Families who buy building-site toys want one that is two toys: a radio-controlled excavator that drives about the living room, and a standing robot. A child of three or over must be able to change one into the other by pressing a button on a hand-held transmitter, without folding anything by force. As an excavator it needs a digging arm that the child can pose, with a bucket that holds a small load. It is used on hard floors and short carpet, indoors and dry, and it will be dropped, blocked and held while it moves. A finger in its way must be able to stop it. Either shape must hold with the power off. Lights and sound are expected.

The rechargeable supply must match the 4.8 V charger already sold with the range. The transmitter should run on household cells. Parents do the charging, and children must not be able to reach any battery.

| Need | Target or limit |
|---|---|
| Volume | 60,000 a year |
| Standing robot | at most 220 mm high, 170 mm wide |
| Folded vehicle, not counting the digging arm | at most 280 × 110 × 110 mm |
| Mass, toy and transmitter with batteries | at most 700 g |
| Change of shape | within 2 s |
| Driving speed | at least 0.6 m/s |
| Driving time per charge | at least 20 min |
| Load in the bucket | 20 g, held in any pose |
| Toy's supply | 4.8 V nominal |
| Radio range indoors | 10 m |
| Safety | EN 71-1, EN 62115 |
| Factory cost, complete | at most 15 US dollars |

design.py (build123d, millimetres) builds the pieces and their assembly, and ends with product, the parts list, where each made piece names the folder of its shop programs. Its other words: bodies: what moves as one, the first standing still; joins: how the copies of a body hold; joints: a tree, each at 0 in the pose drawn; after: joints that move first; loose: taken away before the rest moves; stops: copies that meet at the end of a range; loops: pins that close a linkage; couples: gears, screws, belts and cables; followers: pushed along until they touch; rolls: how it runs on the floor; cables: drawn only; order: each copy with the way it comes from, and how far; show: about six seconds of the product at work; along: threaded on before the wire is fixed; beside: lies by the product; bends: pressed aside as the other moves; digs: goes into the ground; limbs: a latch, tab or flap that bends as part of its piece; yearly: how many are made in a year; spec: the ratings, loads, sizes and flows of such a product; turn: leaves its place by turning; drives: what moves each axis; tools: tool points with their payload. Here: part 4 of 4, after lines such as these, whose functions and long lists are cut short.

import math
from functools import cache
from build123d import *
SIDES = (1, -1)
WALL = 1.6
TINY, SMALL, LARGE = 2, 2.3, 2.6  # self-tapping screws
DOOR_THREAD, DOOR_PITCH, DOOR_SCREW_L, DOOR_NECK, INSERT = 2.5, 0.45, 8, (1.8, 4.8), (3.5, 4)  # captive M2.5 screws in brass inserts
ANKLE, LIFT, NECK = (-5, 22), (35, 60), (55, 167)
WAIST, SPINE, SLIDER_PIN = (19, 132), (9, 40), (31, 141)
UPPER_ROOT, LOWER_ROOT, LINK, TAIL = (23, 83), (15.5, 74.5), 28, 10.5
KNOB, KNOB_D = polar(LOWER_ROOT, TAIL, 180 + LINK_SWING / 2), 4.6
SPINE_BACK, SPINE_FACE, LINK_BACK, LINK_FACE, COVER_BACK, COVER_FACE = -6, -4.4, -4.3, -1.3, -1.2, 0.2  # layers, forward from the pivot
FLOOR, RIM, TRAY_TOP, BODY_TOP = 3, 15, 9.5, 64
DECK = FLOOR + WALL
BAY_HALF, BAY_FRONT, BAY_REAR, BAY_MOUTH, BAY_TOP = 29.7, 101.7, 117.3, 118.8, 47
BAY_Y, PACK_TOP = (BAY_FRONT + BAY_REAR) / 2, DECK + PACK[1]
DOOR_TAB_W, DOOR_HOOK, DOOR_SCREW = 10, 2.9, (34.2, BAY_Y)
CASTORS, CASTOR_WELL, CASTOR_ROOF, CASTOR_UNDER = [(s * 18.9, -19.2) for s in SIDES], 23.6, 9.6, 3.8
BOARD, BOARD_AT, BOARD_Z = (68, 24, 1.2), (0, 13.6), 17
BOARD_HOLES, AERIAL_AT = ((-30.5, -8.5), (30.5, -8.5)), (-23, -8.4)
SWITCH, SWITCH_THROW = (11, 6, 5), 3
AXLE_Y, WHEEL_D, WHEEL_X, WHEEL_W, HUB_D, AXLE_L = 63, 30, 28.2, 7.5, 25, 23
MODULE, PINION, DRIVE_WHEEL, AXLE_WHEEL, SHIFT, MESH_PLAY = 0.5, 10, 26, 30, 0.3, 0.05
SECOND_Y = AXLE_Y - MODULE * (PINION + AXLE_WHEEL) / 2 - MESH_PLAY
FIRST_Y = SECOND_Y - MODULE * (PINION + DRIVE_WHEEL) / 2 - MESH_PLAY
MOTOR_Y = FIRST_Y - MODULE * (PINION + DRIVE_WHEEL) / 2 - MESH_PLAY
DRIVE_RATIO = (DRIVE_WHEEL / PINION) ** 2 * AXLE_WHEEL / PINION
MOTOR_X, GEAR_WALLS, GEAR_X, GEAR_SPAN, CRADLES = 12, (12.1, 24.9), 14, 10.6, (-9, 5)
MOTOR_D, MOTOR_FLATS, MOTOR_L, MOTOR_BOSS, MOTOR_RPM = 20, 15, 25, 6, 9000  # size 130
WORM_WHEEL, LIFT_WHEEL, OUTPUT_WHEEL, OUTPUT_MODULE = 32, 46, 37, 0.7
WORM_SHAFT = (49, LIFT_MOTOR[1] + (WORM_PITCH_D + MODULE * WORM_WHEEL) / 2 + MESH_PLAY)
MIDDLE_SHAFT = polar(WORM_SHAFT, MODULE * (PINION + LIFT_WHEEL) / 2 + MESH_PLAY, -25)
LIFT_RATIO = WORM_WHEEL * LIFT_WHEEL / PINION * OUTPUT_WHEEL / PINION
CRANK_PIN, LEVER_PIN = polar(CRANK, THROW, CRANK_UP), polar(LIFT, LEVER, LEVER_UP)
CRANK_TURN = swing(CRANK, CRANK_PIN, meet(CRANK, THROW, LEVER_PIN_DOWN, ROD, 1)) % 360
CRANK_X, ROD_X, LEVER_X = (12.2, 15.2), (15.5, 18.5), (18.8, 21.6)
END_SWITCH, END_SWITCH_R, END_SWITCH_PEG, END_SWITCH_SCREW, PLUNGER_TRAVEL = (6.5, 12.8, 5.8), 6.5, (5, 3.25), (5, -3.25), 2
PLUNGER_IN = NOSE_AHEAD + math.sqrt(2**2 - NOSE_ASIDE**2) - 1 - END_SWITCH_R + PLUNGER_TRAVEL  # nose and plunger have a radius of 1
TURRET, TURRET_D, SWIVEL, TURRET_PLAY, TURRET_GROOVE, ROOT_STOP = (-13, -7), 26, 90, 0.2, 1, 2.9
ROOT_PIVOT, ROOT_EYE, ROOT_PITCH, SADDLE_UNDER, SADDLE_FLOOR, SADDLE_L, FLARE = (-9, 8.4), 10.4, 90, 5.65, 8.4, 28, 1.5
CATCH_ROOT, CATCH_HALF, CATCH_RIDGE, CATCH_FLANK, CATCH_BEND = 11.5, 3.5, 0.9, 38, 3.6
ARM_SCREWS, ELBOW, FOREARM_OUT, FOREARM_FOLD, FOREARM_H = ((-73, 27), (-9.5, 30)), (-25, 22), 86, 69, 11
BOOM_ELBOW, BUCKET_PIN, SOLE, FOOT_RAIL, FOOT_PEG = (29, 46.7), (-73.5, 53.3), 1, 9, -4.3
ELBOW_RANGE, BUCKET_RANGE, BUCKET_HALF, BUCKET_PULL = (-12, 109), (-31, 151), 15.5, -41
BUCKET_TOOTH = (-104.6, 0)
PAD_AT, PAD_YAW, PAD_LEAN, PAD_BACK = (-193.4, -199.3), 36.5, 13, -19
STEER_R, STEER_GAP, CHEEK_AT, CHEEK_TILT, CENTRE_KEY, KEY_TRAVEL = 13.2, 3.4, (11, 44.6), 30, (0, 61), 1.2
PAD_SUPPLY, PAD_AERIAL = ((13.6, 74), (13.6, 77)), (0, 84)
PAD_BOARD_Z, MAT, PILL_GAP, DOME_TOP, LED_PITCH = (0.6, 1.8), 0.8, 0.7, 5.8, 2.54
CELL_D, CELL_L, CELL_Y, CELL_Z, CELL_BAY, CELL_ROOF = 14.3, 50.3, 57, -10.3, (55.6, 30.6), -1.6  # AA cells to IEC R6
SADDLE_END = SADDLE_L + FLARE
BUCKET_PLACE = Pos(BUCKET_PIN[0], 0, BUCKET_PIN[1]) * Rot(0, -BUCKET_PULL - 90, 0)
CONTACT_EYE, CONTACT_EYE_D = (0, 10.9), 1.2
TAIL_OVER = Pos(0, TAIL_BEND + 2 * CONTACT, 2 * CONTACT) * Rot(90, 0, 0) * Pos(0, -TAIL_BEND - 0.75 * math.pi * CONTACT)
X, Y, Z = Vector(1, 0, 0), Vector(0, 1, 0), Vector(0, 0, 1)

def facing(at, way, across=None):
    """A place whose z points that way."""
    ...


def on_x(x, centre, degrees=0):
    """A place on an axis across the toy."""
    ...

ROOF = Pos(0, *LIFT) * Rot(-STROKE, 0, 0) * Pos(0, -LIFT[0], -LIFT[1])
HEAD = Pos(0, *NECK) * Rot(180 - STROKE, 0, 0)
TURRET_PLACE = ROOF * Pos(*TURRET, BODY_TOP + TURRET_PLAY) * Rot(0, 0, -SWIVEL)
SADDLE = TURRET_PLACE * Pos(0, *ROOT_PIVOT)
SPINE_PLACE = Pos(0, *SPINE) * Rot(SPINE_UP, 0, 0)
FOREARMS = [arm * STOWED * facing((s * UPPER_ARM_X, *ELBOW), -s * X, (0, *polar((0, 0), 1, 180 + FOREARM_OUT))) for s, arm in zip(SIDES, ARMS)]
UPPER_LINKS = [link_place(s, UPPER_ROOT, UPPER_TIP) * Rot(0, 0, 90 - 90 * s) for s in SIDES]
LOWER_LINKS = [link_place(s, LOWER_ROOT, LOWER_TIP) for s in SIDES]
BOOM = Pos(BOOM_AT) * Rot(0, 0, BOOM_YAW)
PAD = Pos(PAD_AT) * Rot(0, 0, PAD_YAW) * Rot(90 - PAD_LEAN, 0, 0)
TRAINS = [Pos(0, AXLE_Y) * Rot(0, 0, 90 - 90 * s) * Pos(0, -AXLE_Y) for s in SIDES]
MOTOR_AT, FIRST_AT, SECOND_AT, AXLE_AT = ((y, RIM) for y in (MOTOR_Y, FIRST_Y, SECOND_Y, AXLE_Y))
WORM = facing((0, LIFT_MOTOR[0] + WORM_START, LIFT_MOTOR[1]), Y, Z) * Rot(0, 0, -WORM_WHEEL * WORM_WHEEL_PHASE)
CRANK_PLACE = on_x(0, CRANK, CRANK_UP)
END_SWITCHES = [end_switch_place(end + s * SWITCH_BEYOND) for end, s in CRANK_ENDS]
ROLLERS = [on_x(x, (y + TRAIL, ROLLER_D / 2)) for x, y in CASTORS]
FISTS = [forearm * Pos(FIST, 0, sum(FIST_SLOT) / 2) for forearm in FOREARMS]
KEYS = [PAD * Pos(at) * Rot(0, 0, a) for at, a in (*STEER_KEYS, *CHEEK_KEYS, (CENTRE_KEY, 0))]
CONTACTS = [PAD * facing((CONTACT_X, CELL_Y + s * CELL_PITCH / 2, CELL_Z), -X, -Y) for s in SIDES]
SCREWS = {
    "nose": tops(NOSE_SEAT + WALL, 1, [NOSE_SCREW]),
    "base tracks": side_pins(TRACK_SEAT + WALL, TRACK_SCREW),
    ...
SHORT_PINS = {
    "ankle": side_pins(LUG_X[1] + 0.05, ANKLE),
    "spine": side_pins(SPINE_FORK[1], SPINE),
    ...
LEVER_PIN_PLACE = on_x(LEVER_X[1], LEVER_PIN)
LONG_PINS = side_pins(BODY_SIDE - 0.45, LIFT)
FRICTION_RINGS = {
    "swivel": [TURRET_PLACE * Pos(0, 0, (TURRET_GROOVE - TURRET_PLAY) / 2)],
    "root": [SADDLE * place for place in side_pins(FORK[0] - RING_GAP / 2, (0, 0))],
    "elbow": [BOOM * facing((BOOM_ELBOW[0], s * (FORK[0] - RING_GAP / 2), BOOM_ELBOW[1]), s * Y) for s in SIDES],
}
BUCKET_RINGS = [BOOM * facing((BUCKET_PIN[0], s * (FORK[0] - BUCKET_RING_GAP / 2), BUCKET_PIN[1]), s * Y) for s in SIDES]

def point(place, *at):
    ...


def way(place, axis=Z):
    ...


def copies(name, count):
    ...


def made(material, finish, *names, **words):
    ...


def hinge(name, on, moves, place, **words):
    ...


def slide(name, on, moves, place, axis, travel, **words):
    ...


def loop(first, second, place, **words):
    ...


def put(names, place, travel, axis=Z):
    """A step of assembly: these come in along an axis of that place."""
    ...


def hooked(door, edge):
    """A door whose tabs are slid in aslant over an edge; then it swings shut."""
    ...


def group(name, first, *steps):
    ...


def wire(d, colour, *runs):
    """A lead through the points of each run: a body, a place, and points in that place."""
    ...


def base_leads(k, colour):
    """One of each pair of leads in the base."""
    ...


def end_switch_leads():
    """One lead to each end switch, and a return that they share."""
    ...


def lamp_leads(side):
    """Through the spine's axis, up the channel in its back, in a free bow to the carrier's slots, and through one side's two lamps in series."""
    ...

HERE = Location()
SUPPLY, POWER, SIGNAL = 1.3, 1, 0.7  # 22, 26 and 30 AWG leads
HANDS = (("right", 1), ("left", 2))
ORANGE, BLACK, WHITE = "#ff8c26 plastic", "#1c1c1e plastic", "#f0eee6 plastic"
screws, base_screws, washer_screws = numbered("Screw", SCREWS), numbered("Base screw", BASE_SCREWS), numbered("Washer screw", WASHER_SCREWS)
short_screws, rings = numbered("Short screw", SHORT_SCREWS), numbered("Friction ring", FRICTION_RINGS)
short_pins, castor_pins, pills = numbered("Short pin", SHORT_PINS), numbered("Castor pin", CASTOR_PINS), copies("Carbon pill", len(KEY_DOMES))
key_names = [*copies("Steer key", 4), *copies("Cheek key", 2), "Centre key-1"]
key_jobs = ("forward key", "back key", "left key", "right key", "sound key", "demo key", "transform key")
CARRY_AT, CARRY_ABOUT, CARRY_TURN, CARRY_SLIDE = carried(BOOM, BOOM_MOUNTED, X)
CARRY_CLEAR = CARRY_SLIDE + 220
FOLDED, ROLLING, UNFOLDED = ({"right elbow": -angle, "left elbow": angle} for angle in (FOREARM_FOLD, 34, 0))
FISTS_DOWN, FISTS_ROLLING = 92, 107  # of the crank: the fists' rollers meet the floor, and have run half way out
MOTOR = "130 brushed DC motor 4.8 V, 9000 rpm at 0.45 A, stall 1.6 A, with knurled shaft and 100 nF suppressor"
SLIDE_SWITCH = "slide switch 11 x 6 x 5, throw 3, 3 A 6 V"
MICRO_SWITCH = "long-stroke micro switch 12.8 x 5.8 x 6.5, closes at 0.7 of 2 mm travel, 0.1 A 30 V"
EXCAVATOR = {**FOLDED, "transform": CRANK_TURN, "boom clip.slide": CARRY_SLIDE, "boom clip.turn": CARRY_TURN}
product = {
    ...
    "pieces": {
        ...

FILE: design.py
        **made("ABS", BLACK, "Lift case right", "Lift case left", "Spine", "Spine cover", "Transmitter front", "Transmitter back", "Cell door",
            "Steer key", "Cheek key", "Centre key"),
        **made("acetal (POM)", BLACK, "Slider", "Upper link", "Lower link right", "Lower link left", "Castor fork", "Roller"),
        **made("acetal (POM)", ORANGE, "Fist roller"),
        **made("acetal (POM)", WHITE, "Pinion", "First gear", "Second gear", "Axle gear", "Worm", "Worm wheel", "Middle gear", "Output gear",
            "Crank", "Cam", "Rod"),
        **made("ABS", "silver paint", "Bucket"),
        **made("ABS", "chrome", "Dome"),
        **made("PC", "#ff6a48 plastic", "Grille", "Lamp lens"),
        **made("TPE", "black rubber", "Tyre"),
        **made("silicone", "light grey rubber", "Key mat"),
        **made("cold-heading steel C10C", "nickel", "Short pin", "Clevis pin", "Long pin", "Boom pin", "Castor pin", "Fist pin", "Axle"),
        **made("spring steel", "steel", "Clutch spring"),
        **made("spring steel", "nickel", "Cell spring"),
        **made("brass C260", "nickel", "Contact", "Bridge contact", set=True),
        **made("FR4", "green", "Receiver board", "Transmitter board"),
        "Motor": {"bought": MOTOR, "finish": "zinc steel", "material": "steel", "grams": 11},
        "Armature": {"bought": MOTOR, "finish": "steel", "material": "steel", "grams": 6},
        "Pack": {"bought": "NiMH battery pack 4.8 V 400 mAh, four 2/3 AA cells, with PTC fuse and keyed lead", "finish": "#2f8f4f plastic", "grams": 52},
        "Battery plug": {"bought": "keyed two-pole wire-to-wire connector, plug and socket, pitch 2.5, 3 A", "finish": "black plastic",
            "material": "PA6", "grams": 1.2},
        "Power switch": {"bought": SLIDE_SWITCH, "finish": "zinc steel", "grams": 0.7},
        "Switch knob": {"bought": SLIDE_SWITCH, "finish": "black plastic", "grams": 0.1},
        "End switch": {"bought": MICRO_SWITCH, "finish": "black plastic", "grams": 0.5},
        "Plunger": {"bought": MICRO_SWITCH, "finish": "red plastic", "grams": 0.05},
        "Speaker": {"bought": "speaker 27 mm, 8 ohm 0.25 W", "finish": "zinc steel", "grams": 5},
        "LED": {"bought": "LED 3", "finish": "clear"},
        "Cell": {"bought": "CELL AA", "grams": 23},
        "Drive shaft": {"bought": "ISO2338 2x14"},
        "Lift shaft": {"bought": "ISO2338 2x20"},

        "Friction ring": {"bought": "ORING 7x1.5", "material": "rubber EPDM"},
        "Bucket ring": {"bought": "ORING 4.5x1.5", "material": "rubber EPDM"},
        "Carbon pill": {"bought": "conductive carbon pill 3 x 0.5 for keypads, under 100 ohm", "finish": "black rubber", "material": "silicone", "grams": 0.005},
        "Insert": {"bought": "INSERT M2.5x4"},
        "Door screw": {"bought": "captive pan-head screw M2.5 x 8, necked to 1.8 for 4.8", "finish": "zinc steel", "material": "steel", "grams": 0.4,
            "threads": [{"male": True, "d": DOOR_THREAD, "pitch": DOOR_PITCH, "from": [0, 0, -DOOR_NECK[1]], "to": [0, 0, -DOOR_SCREW_L]}]},
        "Screw": {"bought": "TAPPING 2.3x7"},
        "Short screw": {"bought": "TAPPING 2.3x6"},
        "Switch screw": {"bought": "TAPPING 2x10"},
        "Gearbox screw": {"bought": "TAPPING 2.3x18"},
        "Base screw": {"bought": "TAPPING 2.6x8"},
        "Washer screw": {"bought": "washer-head tapping screw 2.3 x 5", "finish": "zinc steel", "material": "steel", "grams": 0.4,
            "threads": [{"male": True, "d": SMALL, "pitch": -1, "from": [0, 0, 0], "to": [0, 0, -5]}]},
    },
    "bodies": {
        "base": ["Tub-1"],
        # The output gear turns with the crank only until the clutch slips
        "crank": ["Crank-1", "Cam-1", "Clutch spring-1", "Output gear-1", *screws["cam"], *washer_screws["rod"]],
        "middle gear": ["Middle gear-1"],
        "worm wheel": ["Worm wheel-1"],
        "lift rotor": ["Armature-3", "Worm-1"],
        "rod": ["Rod-1"],
        "roof": ["Roof-1", "Face shell-1", "Head back-1", *screws["chin"], *screws["head"], "Clevis pin-1"],
        "chest": ["Chest-1", "Carrier-1", *copies("Grille", 2), *copies("Lamp lens", 2), *copies("Dome", 2), *copies("LED", 4), *screws["chest"],
            *short_pins["neck"], *short_pins["slider"]],
        "legs": ["Legs-1", *short_pins["waist"]],
        "spine": ["Spine-1", "Spine cover-1", *short_screws["spine"], *short_pins["spine"]],
        "slider": ["Slider-1"],
        **{body: names for hand, k in HANDS for body, names in {
            f"{hand} upper link": [f"Upper link-{k}", washer_screws["upper"][k - 1]],
            f"{hand} lower link": [f"Lower link {hand}-1", washer_screws["lower"][k - 1]],
            f"{hand} arm": [f"Arm {hand}-1", f"Arm track {hand}-1", *screws[f"{hand} arm"], washer_screws["elbow"][k - 1]],
            f"{hand} forearm": [f"Forearm-{k}", f"Fist pin-{k}"],
            f"{hand} fist": [f"Fist roller-{k}"],
            f"{hand} wheel": [f"Axle-{k}", f"Axle gear-{k}", f"Wheel-{k}", f"Tyre-{k}"],
            f"{hand} second gear": [f"Second gear-{k}"],
            f"{hand} first gear": [f"First gear-{k}"],
            f"{hand} rotor": [f"Armature-{k}", f"Pinion-{k}"],
            f"{hand} castor": [f"Castor fork-{k}", castor_pins["roller"][k - 1]],
            f"{hand} roller": [f"Roller-{k}"],
        }.items()},
        "turret": ["Turret-1", *rings["swivel"], *washer_screws["turret"], "Boom pin-1"],
        "saddle": ["Saddle-1", *rings["root"]],
        "boom": ["Boom-1", "Boom pin-2"],
        "stick": ["Stick-1", *rings["elbow"], *copies("Bucket ring", 2)],
        "bucket": ["Bucket-1", "Boom pin-3"],
        "robot plunger": ["Plunger-1"],
        "vehicle plunger": ["Plunger-2"],
        "switch knob": ["Switch knob-1"],
        "transmitter": [
            "Transmitter back-1", "Transmitter front-1", "Cell door-1", "Key mat-1", "Transmitter board-1", "LED-5", "LED-6", "Bridge contact-1",
            *copies("Contact", 2), *copies("Cell spring", 2), *copies("Cell", 2), *screws["transmitter"], *screws["transmitter board"],
            "Door screw-2", "Insert-2", *pills,
        ],
        **{job: [name] for job, name in zip(key_jobs, key_names)},
    },
    "joins": [
        *([a, b, "press"] for hand, k in HANDS for a, b in (
            (f"Pinion-{k}", f"Armature-{k}"), (f"Axle gear-{k}", f"Axle-{k}"), (f"Wheel-{k}", f"Axle-{k}"), (f"Tyre-{k}", f"Wheel-{k}"),
            (short_pins["ankle"][k - 1], "Foot plate-1"), (short_pins["spine"][k - 1], "Spine-1"), (short_pins["waist"][k - 1], "Legs-1"),
            (short_pins["neck"][k - 1], "Carrier-1"), (short_pins["slider"][k - 1], "Carrier-1"), (f"Long pin-{k}", "Rear body-1"),
            (castor_pins["roller"][k - 1], f"Castor fork-{k}"), (castor_pins["swivel"][k - 1], "Tub-1"), (f"Fist pin-{k}", f"Forearm-{k}"),
        )),
        *([led, "Carrier-1", "glue"] for led in copies("LED", 4)),
        *([dome, "Chest-1", "glue"] for dome in copies("Dome", 2)),
        ["Worm-1", "Armature-3", "press"],
        ["Clevis pin-1", "Roof-1", "press"],
        ["Insert-1", "Tub-1", "press"],
        ["Insert-2", "Transmitter back-1", "press"],
        *(["Key mat-1", pill, "overmould"] for pill in pills),
        ["Boom pin-1", "Turret-1", "press"],
        ["Boom pin-2", "Boom-1", "press"],
        ["Boom pin-3", "Bucket-1", "press"],
        *([contact, "Transmitter back-1", "stake"] for contact in (*copies("Contact", 2), "Bridge contact-1")),
        ["LED-5", "Transmitter board-1", "solder"],
        ["LED-6", "Transmitter board-1", "solder"],
        ["Cell spring-1", "Bridge contact-1", "solder"],
        ["Cell spring-2", "Contact-2", "solder"],
    ],
    "joints": [
        hinge("transform", "base", "crank", CRANK_PLACE, range=[0, CRANK_TURN], after=FOLDED),
        hinge("middle gear", "base", "middle gear", on_x(0, MIDDLE_SHAFT)),
        hinge("worm wheel", "base", "worm wheel", on_x(0, WORM_SHAFT)),
        hinge("lift rotor", "base", "lift rotor", WORM),
        hinge("crank pin", "crank", "rod", on_x(ROD_X[0], CRANK_PIN)),
        hinge("main lift", "base", "roof", on_x(0, LIFT)),
        hinge("neck", "roof", "chest", on_x(0, NECK)),
        hinge("ankle", "base", "legs", on_x(0, ANKLE)),
        hinge("spine", "base", "spine", on_x(0, SPINE)),
        {"name": "slider", "type": "slide", "on": "spine", "moves": "slider", "at": [0, *SLIDER_PIN], "axis": way(SPINE_PLACE, Y)},
        *(joint for (hand, k), s, train in zip(HANDS, SIDES, TRAINS) for joint in (
            hinge(f"{hand} shoulder", "spine", f"{hand} lower link", LOWER_LINKS[k - 1]),
            hinge(f"{hand} guide", "spine", f"{hand} upper link", UPPER_LINKS[k - 1]),
            hinge(f"{hand} arm", f"{hand} lower link", f"{hand} arm", LOWER_LINKS[k - 1] * Pos(s * LINK, 0)),
            hinge(f"{hand} elbow", f"{hand} arm", f"{hand} forearm", FOREARMS[k - 1] * Rot(180, 0, 0), range=sorted([0, -s * FOREARM_OUT]), holds_by="hand"),
            hinge(f"{hand} fist", f"{hand} forearm", f"{hand} fist", FISTS[k - 1]),
            hinge(f"{hand} wheel", "base", f"{hand} wheel", on_x(s * WHEEL_X, AXLE_AT)),
            *(hinge(f"{hand} {body}", "base", f"{hand} {body}", on_x(s * GEAR_X, (AXLE_Y + s * (y - AXLE_Y), RIM)))
                for body, y in (("second gear", SECOND_Y), ("first gear", FIRST_Y), ("rotor", MOTOR_Y))),
            hinge(f"{hand} castor", "base", f"{hand} castor", Pos(*CASTORS[k - 1], CASTOR_UNDER)),
            hinge(f"{hand} roller", f"{hand} castor", f"{hand} roller", ROLLERS[k - 1]),
        )),
        hinge("boom swivel", "roof", "turret", TURRET_PLACE, range=[0, 2 * SWIVEL], after=EXCAVATOR, holds_by=[rings["swivel"][0], "Roof-1"]),
        hinge("boom root", "turret", "saddle", SADDLE * on_x(0, (0, 0)), range=[0, ROOT_PITCH], after={**EXCAVATOR, "boom elbow": ELBOW_RANGE[1]},
            holds_by=[rings["root"][0], "Turret-1"]),
        {"name": "boom clip", "type": "turn-slide", "on": "saddle", "moves": "boom", "at": CARRY_AT, "axis": [1, 0, 0], "about": CARRY_ABOUT,
            "range": {"slide": [0, CARRY_CLEAR], "turn": [0, CARRY_TURN]}, "loose": True, "after": {"boom clip.slide": CARRY_CLEAR}},
        hinge("boom elbow", "boom", "stick", BOOM * facing((BOOM_ELBOW[0], 0, BOOM_ELBOW[1]), Y), range=ELBOW_RANGE, holds_by=[rings["elbow"][0], "Boom-1"]),
        hinge("bucket", "stick", "bucket", BOOM * facing((BUCKET_PIN[0], 0, BUCKET_PIN[1]), Y), range=BUCKET_RANGE, holds_by=["Bucket ring-1", "Bucket-1"]),
        slide("robot plunger", "base", "robot plunger", END_SWITCHES[0], X, [-PLUNGER_IN, PLUNGER_TRAVEL - PLUNGER_IN]),
        slide("vehicle plunger", "base", "vehicle plunger", END_SWITCHES[1], X, [0, PLUNGER_TRAVEL]),
        slide("power", "base", "switch knob", Pos(0, AXLE_Y, DECK), X, [-SWITCH_THROW, 0]),
        slide("transmitter", "base", "transmitter", PAD * Rot(PAD_LEAN - 90, 0, 0) * Rot(0, 0, -PAD_YAW), Y, [0, 80], loose=True),
        *(slide(job, "transmitter", job, place, -Z, [0, KEY_TRAVEL]) for job, place in zip(key_jobs, KEYS)),
    ],
    "stops": [
        {"joint": "transform", "at": CRANK_TURN, "between": ["Roof-1", "Rear body-1"]},
        *({"joint": job, "at": KEY_TRAVEL, "between": [name, "Transmitter board-1"]} for job, name in zip(key_jobs, key_names)),
    ],
    "limbs": [{"name": "boom catch", "of": "Saddle-1", "box": [[-CATCH_HALF - 0.4, CATCH_ROOT, SADDLE_UNDER - 1], [CATCH_HALF + 0.4, SADDLE_END + 1, SADDLE_FLOOR]],
        "at": point(SADDLE, 0, CATCH_ROOT, (SADDLE_UNDER + SADDLE_FLOOR - SOLE) / 2), "axis": way(SADDLE, -X), "range": [0, CATCH_BEND]}],
    "loops": [
        loop("rod", "roof", on_x(ROD_X[1], LEVER_PIN)),
        loop("legs", "chest", on_x(0, WAIST)),
        loop("slider", "chest", on_x(0, SLIDER_PIN)),
        *(loop("slider", f"{hand} lower link", SPINE_PLACE * Pos(s * KNOB[0], KNOB[1], LINK_FACE), type="slot", along=[1, 0, 0])
            for (hand, k), s in zip(HANDS, SIDES)),
        *(loop(f"{hand} arm", f"{hand} upper link", UPPER_LINKS[k - 1] * Pos(LINK, 0, LINK_BACK)) for hand, k in HANDS),
    ],
    "couples": [
        {"follows": "middle gear", "drive": "transform", "ratio": -OUTPUT_WHEEL / PINION, "between": ["Middle gear-1", "Output gear-1"]},
        {"follows": "worm wheel", "drive": "middle gear", "ratio": -LIFT_WHEEL / PINION, "between": ["Worm wheel-1", "Middle gear-1"]},
        {"follows": "lift rotor", "drive": "worm wheel", "ratio": -WORM_WHEEL, "between": ["Worm-1", "Worm wheel-1"]},
        *({"follows": f"{hand} {follows}", "drive": f"{hand} {drive}", "ratio": -count / PINION, "between": [f"{small}-{k}", f"{large}-{k}"]}
            for hand, k in HANDS for follows, drive, count, small, large in (
            ("second gear", "wheel", AXLE_WHEEL, "Second gear", "Axle gear"),
            ("first gear", "second gear", DRIVE_WHEEL, "First gear", "Second gear"),
            ("rotor", "first gear", DRIVE_WHEEL, "Pinion", "First gear"),
        )),
    ],
    "followers": [{"joint": f"{form} plunger", "between": [f"Plunger-{k}", "Cam-1"], "toward": -1} for k, form in ((1, "robot"), (2, "vehicle"))],
    "bends": [["Key mat-1", name] for name in key_names],
    "rolls": {"along": [0, -1, 0], "wheels": [[f"{hand} {joint}", f"{piece}-{k}"] for hand, k in HANDS
        for joint, piece in (("wheel", "Tyre"), ("roller", "Roller"))]},
    "drives": [
        # The driver's limit of 0.91 A sets the wheels' peak.
        *({"joint": f"{hand} wheel", "by": [f"Motor-{k}", f"Armature-{k}"], "rated": 0.021, "peak": 0.044, "speed": round(MOTOR_RPM * 6 / DRIVE_RATIO)}
            for hand, k in HANDS),
        # At 0.45 A the motor gives 1.2 mN m, and worm and gears pass 43% of it; the clutch sets the peak, at about 0.55 A.
        {"joint": "transform", "by": ["Motor-3", "Armature-3"], "rated": 0.28, "peak": 0.35, "speed": round(MOTOR_RPM * 6 / LIFT_RATIO)},
    ],
    "tools": [{"on": "Bucket-1", "at": point(BOOM, BUCKET_TOOTH[0], 0, BUCKET_TOOTH[1]), "payload_kg": 0.02}],
    "beside": ["Boom-1", "Transmitter back-1"],
    "digs": ["Bucket-1"],
    # Rails. 4.8 V: NiMH pack > battery plug > J1 > F1 (resettable: holds 1.5 A, trips at 3 A) > J2 > slide switch, the only cut-off > motor drivers;
    # plug, switch and sockets (JST XH) bear 3 A, on 22 AWG. 0.9 A driving, 1.8 A with both wheels stalled, 2.9 A with everything at its limit.
    # 3.3 V: U3, 120 mA, for the controller U1, the radio U2 and the voice chip U6. 3 V: the transmitter's two AA cells > a guard against reversed cells, 25 mA.
    # Wheel motors: U4, J3. Lift motor: U5, J4. JST PH (2 A), 26 AWG. Each bridge limits its motor to 0.91 A and can brake it.
    # U1 reads the wheels' shunts, and shuts off a motor that has been at the limit for a second. It brakes the lift when an end switch closes, or after 3 s.
    # End switches: two inputs of U1, J5. Speaker: U6, J6. Two strings of two lamps: Q1, J7. JST ZH, 30 AWG.
    "cables": [
        *base_leads(0, "red"),
        *base_leads(1, "black"),
        *end_switch_leads(),
        *(lead for s in SIDES for lead in lamp_leads(s)),
        # Both aerials are a quarter wave long, 31
        wire(SIGNAL, "black", ("base", Pos(*BOARD_AT, BOARD_Z + BOARD[2]) * Pos(AERIAL_AT), (0, 0, 0), (0, 0, 10), (0, 1, 31))),
        *(wire(SIGNAL, colour, ("transmitter", contact * TAIL_OVER, (*CONTACT_EYE, 0), (0, CONTACT_EYE[1] + 1.2, -1)),
            ("transmitter", PAD, (x + 4, y - 5, -1), (x + 1.4, y - 1.4, -1.2), (x, y, PAD_BOARD_Z[0])))
          for colour, contact, (x, y) in zip(("red", "black"), CONTACTS, PAD_SUPPLY[::-1])),
        wire(SIGNAL, "black", ("transmitter", PAD * Pos(PAD_AERIAL), (0, 0, PAD_BOARD_Z[0]), (-0.6, 0.6, -2.6), (-4.4, 2.2, -4.8), (-16, 2.2, -4.8), (-27.2, 1.2, -4.8))),
    ],
    "order": [
        {"put": ["Tub-1"]},
        put("Insert-1", HERE, 20, -Z),
        *(step for hand, k in HANDS for step in (
            group(f"{hand} castor", f"Castor fork-{k}", put(f"Roller-{k}", HERE, 15, Y), put(castor_pins["roller"][k - 1], HERE, 15, X)),
            put(f"@{hand} castor", HERE, 20, -Z),
        )),
        put(castor_pins["swivel"], HERE, 20, -Z),
        put(["Power switch-1", "Switch knob-1"], HERE, 60),
        *(step for (hand, k), train in zip(HANDS, TRAINS) for step in (
            group(f"{hand} motor", [f"Motor-{k}", f"Armature-{k}"], put(f"Pinion-{k}", train, 15, X)),
            group(f"{hand} first gear", f"Drive shaft-{2 * k - 1}", put(f"First gear-{k}", train, 20, X)),
            group(f"{hand} second gear", f"Drive shaft-{2 * k}", put(f"Second gear-{k}", train, 20, X)),
            group(f"{hand} wheel", f"Axle-{k}", put(f"Axle gear-{k}", train, 20, -X), put(f"Wheel-{k}", train, 15, X), put(f"Tyre-{k}", train, 15, X)),
            group(f"{hand} drive", f"@{hand} first gear", put(f"@{hand} motor", train, 30, -X), put(f"@{hand} second gear", train, 30, X),
                put(f"@{hand} wheel", train, 30, X)),
            put(f"@{hand} drive", HERE, 60),
        )),
        put("Drive cover-1", HERE, 60),
        put(base_screws["cover"], HERE, 60),
        put("Receiver board-1", HERE, 40),
        put(short_screws["board"], HERE, 40),
        group("lift motor", ["Motor-3", "Armature-3"], put("Worm-1", HERE, 15, Y)),
        group(
            "lift gearbox", "Lift case right-1", put("Crank-1", HERE, 40, X),
            *(put(name, HERE, 40, -X) for name in ("Output gear-1", "Clutch spring-1", copies("Lift shaft", 2), "Worm wheel-1", "@lift motor",
                "Middle gear-1", "Lift case left-1")),
            *(put(name, HERE, 40, -X) for name in (copies("Gearbox screw", 3), "Cam-1", screws["cam"], ["End switch-1", "Plunger-1"],
                ["End switch-2", "Plunger-2"], copies("Switch screw", 2))),
        ),
        put("@lift gearbox", HERE, 60),
        put(screws["gearbox"], HERE, 60),
        {"put": ["Rod-1"], "path": [[5, 0, 0], [0, 0, 40]]},
        put(washer_screws["rod"], HERE, 40, X),
        put("Spine-1", SPINE_PLACE, 60, Y),
        *(put(pin, place, 40) for pin, place in zip(short_pins["spine"], SHORT_PINS["spine"])),
        put("Slider-1", SPINE_PLACE, 60),
        *(put([f"Upper link-{k}", f"Lower link {hand}-1"], SPINE_PLACE, 60) for hand, k in HANDS),
        put("Spine cover-1", SPINE_PLACE, 60),
        put(short_screws["spine"], SPINE_PLACE, 60),
        put("Nose-1", HERE, 60, -Y),
        put(screws["nose"], HERE, 60),
        group("legs", "Foot plate-1", put("Legs-1", HERE, 40), *(put(pin, place, 20) for pin, place in zip(short_pins["ankle"], SHORT_PINS["ankle"]))),
        {"put": ["@legs"], "path": [[0, 0, 8], [0, -80, 0]]},
        put(base_screws["foot"], HERE, 20, -Z),
        group("carrier", "Carrier-1", put(copies("LED", 4), HERE, 50, Y)),
        group(
            "chest", "Chest-1", put(copies("Dome", 2), HERE, 20), put([*copies("Grille", 2), *copies("Lamp lens", 2)], HERE, 50, Y),
            put("@carrier", HERE, 60, Y), put(screws["chest"], HERE, 50, Y),
        ),
        # With no arms, roof or rear body yet, a straight punch reaches these pins, and the lamps' leads are laid up the spine and plugged in
        put("@chest", HERE, 90, -Y),
        *(put(pin, place, 60) for job in ("waist", "slider") for pin, place in zip(short_pins[job], SHORT_PINS[job])),
        group("rear body", "Rear body-1", put("Speaker-1", HERE, 60, -Z), put("Speaker clamp-1", HERE, 60, -Z), put(screws["speaker"], HERE, 60, -Z)),
        {"put": ["@rear body"], "path": [[0, 0, 31], [0, 140, 0]]},
        put(base_screws["body"], HERE, 70, -Z),
        *(step for (hand, k), place in zip(HANDS, SCREWS["base tracks"])
            for step in (put(f"Base track {hand}-1", place, 30), put(screws["base tracks"][k - 1], place, 30))),
        *(step for (hand, k), s in zip(HANDS, SIDES) for step in (
            group(f"{hand} forearm", f"Forearm-{k}", put(f"Fist roller-{k}", FOREARMS[k - 1], 15, X), put(f"Fist pin-{k}", FOREARMS[k - 1], 15)),
            group(
                f"{hand} arm", f"Arm {hand}-1", put(f"Arm track {hand}-1", FOREARMS[k - 1], 30, -Z), put(screws[f"{hand} arm"], FOREARMS[k - 1], 40),
                *(put(name, FOREARMS[k - 1], 40) for name in (f"@{hand} forearm", washer_screws["elbow"][k - 1])),
            ),
            {"put": [f"@{hand} arm"], "path": [way(SPINE_PLACE, -5 * Z), [s * 60, 0, 0]]},
            put([washer_screws[link][k - 1] for link in ("upper", "lower")], SPINE_PLACE, 40, -Z),
        )),
        group("head", "Face shell-1", put("Head back-1", HEAD, 20, -Z), put(screws["head"], HEAD, 20, -Z)),
        group("saddle", "Saddle-1", *(put(name, place, 15) for name, place in zip(rings["root"], FRICTION_RINGS["root"]))),
        group("turret", "Turret-1", put("@saddle", SADDLE, 30), put("Boom pin-1", SADDLE, 30, X), put(rings["swivel"], ROOF, 15, -Z)),
        group(
            "roof", "Roof-1", put("@turret", ROOF, 50), put(washer_screws["turret"], ROOF, 30, -Z),
            put("@head", HEAD, 30), put(screws["chin"], HEAD, 30),
        ),
        {"put": ["@roof"], "path": [way(ROOF, -50 * Y), [0, 90, 0]]},
        *(put(pin, place, 60) for pin, place in zip([*copies("Long pin", 2), "Clevis pin-1", *short_pins["neck"]], [*LONG_PINS, LEVER_PIN_PLACE, *SHORT_PINS["neck"]])),
        put("Battery plug-1", HERE, 50, -Z),
        put("Pack-1", HERE, 40, -Z),
        hooked("Battery door-1", Pos(-BAY_HALF - DOOR_HOOK, BAY_Y, DECK) * Rot(0, 0, -90)),
        put("Door screw-1", HERE, 20, -Z),
        group("stick", "Stick-1", *(put(name, place, 15) for name,
            place in zip([*rings["elbow"], *copies("Bucket ring", 2)], [*FRICTION_RINGS["elbow"], *BUCKET_RINGS]))),
        group("boom", "Boom-1", put("@stick", BOOM, 60), put("Boom pin-2", BOOM, 30, Y), put("Bucket-1", BOOM * BUCKET_PLACE, 60, -X), put("Boom pin-3", BOOM, 30, Y)),
        put("@boom", HERE, 100),
        group("key board", "Transmitter board-1", put(["LED-5", "LED-6"], PAD, 10)),
        group("key mat", pills, put("Key mat-1", PAD, 10)),
        group("transmitter front", "Transmitter front-1", *(put(name, PAD, 30, -Z)
            for name in (key_names, "@key mat", "@key board", screws["transmitter board"]))),
        group("bridge", "Bridge contact-1", put("Cell spring-1", PAD, 10, X)),
        group("minus contact", "Contact-2", put("Cell spring-2", PAD, 10, -X)),
        group(
            "transmitter", "Transmitter back-1", *(put(name, PAD, 30, -Z) for name in ("Insert-2", "@bridge", "@minus contact", "Contact-1")),
            put("@transmitter front", PAD, 30), put(screws["transmitter"], PAD, 30, -Z), put(copies("Cell", 2), PAD, 30, -Z),
            hooked("Cell door-1", PAD * Pos(0, CELL_Y - CELL_BAY[1] / 2 - 2.6, PAD_BACK + WALL)),
            put("Door screw-2", PAD, 20, -Z),
        ),
        put("@transmitter", HERE, 120),
    ],
    "show": [
        {"light": True, "seconds": 0.4},
        {"move": {"boom clip.slide": CARRY_CLEAR, "boom elbow": 25}, "seconds": 0.6},
        {"move": {"boom clip.turn": CARRY_TURN, "boom catch": CATCH_BEND}, "seconds": 0.4},
        {"move": {"boom clip.slide": CARRY_SLIDE}, "seconds": 0.5},
        {"move": {"transform": FISTS_DOWN, "boom catch": 0}, "seconds": 0.85, "steady": True},
        {"move": {"transform": FISTS_ROLLING, **ROLLING}, "seconds": 0.15, "steady": True},
        {"move": {"transform": CRANK_TURN, **FOLDED}, "seconds": 0.3, "steady": True},
        {"move": {"roll": 80, "transmitter": 80, "boom swivel": SWIVEL, "boom elbow": 70, "bucket": 90}, "seconds": 0.9},
        {"move": {"boom root": 85, "boom elbow": 65}, "seconds": 0.7},
        {"move": {"boom root": 55, "boom elbow": 45, "bucket": -20}, "seconds": 0.6},
        {"move": {"roll": 0, "transmitter": 0, "boom swivel": 0, "boom root": 0, "boom elbow": 0, "bucket": 0}, "seconds": 0.8},
        {"move": {"transform": FISTS_ROLLING, **ROLLING}, "seconds": 0.3, "steady": True},
        {"move": {"transform": FISTS_DOWN, **UNFOLDED}, "seconds": 0.15, "steady": True},
        {"move": {"transform": 0}, "seconds": 0.85, "steady": True},
    ],
    "spec": {"grams": 600, "volts": 4.8},
}
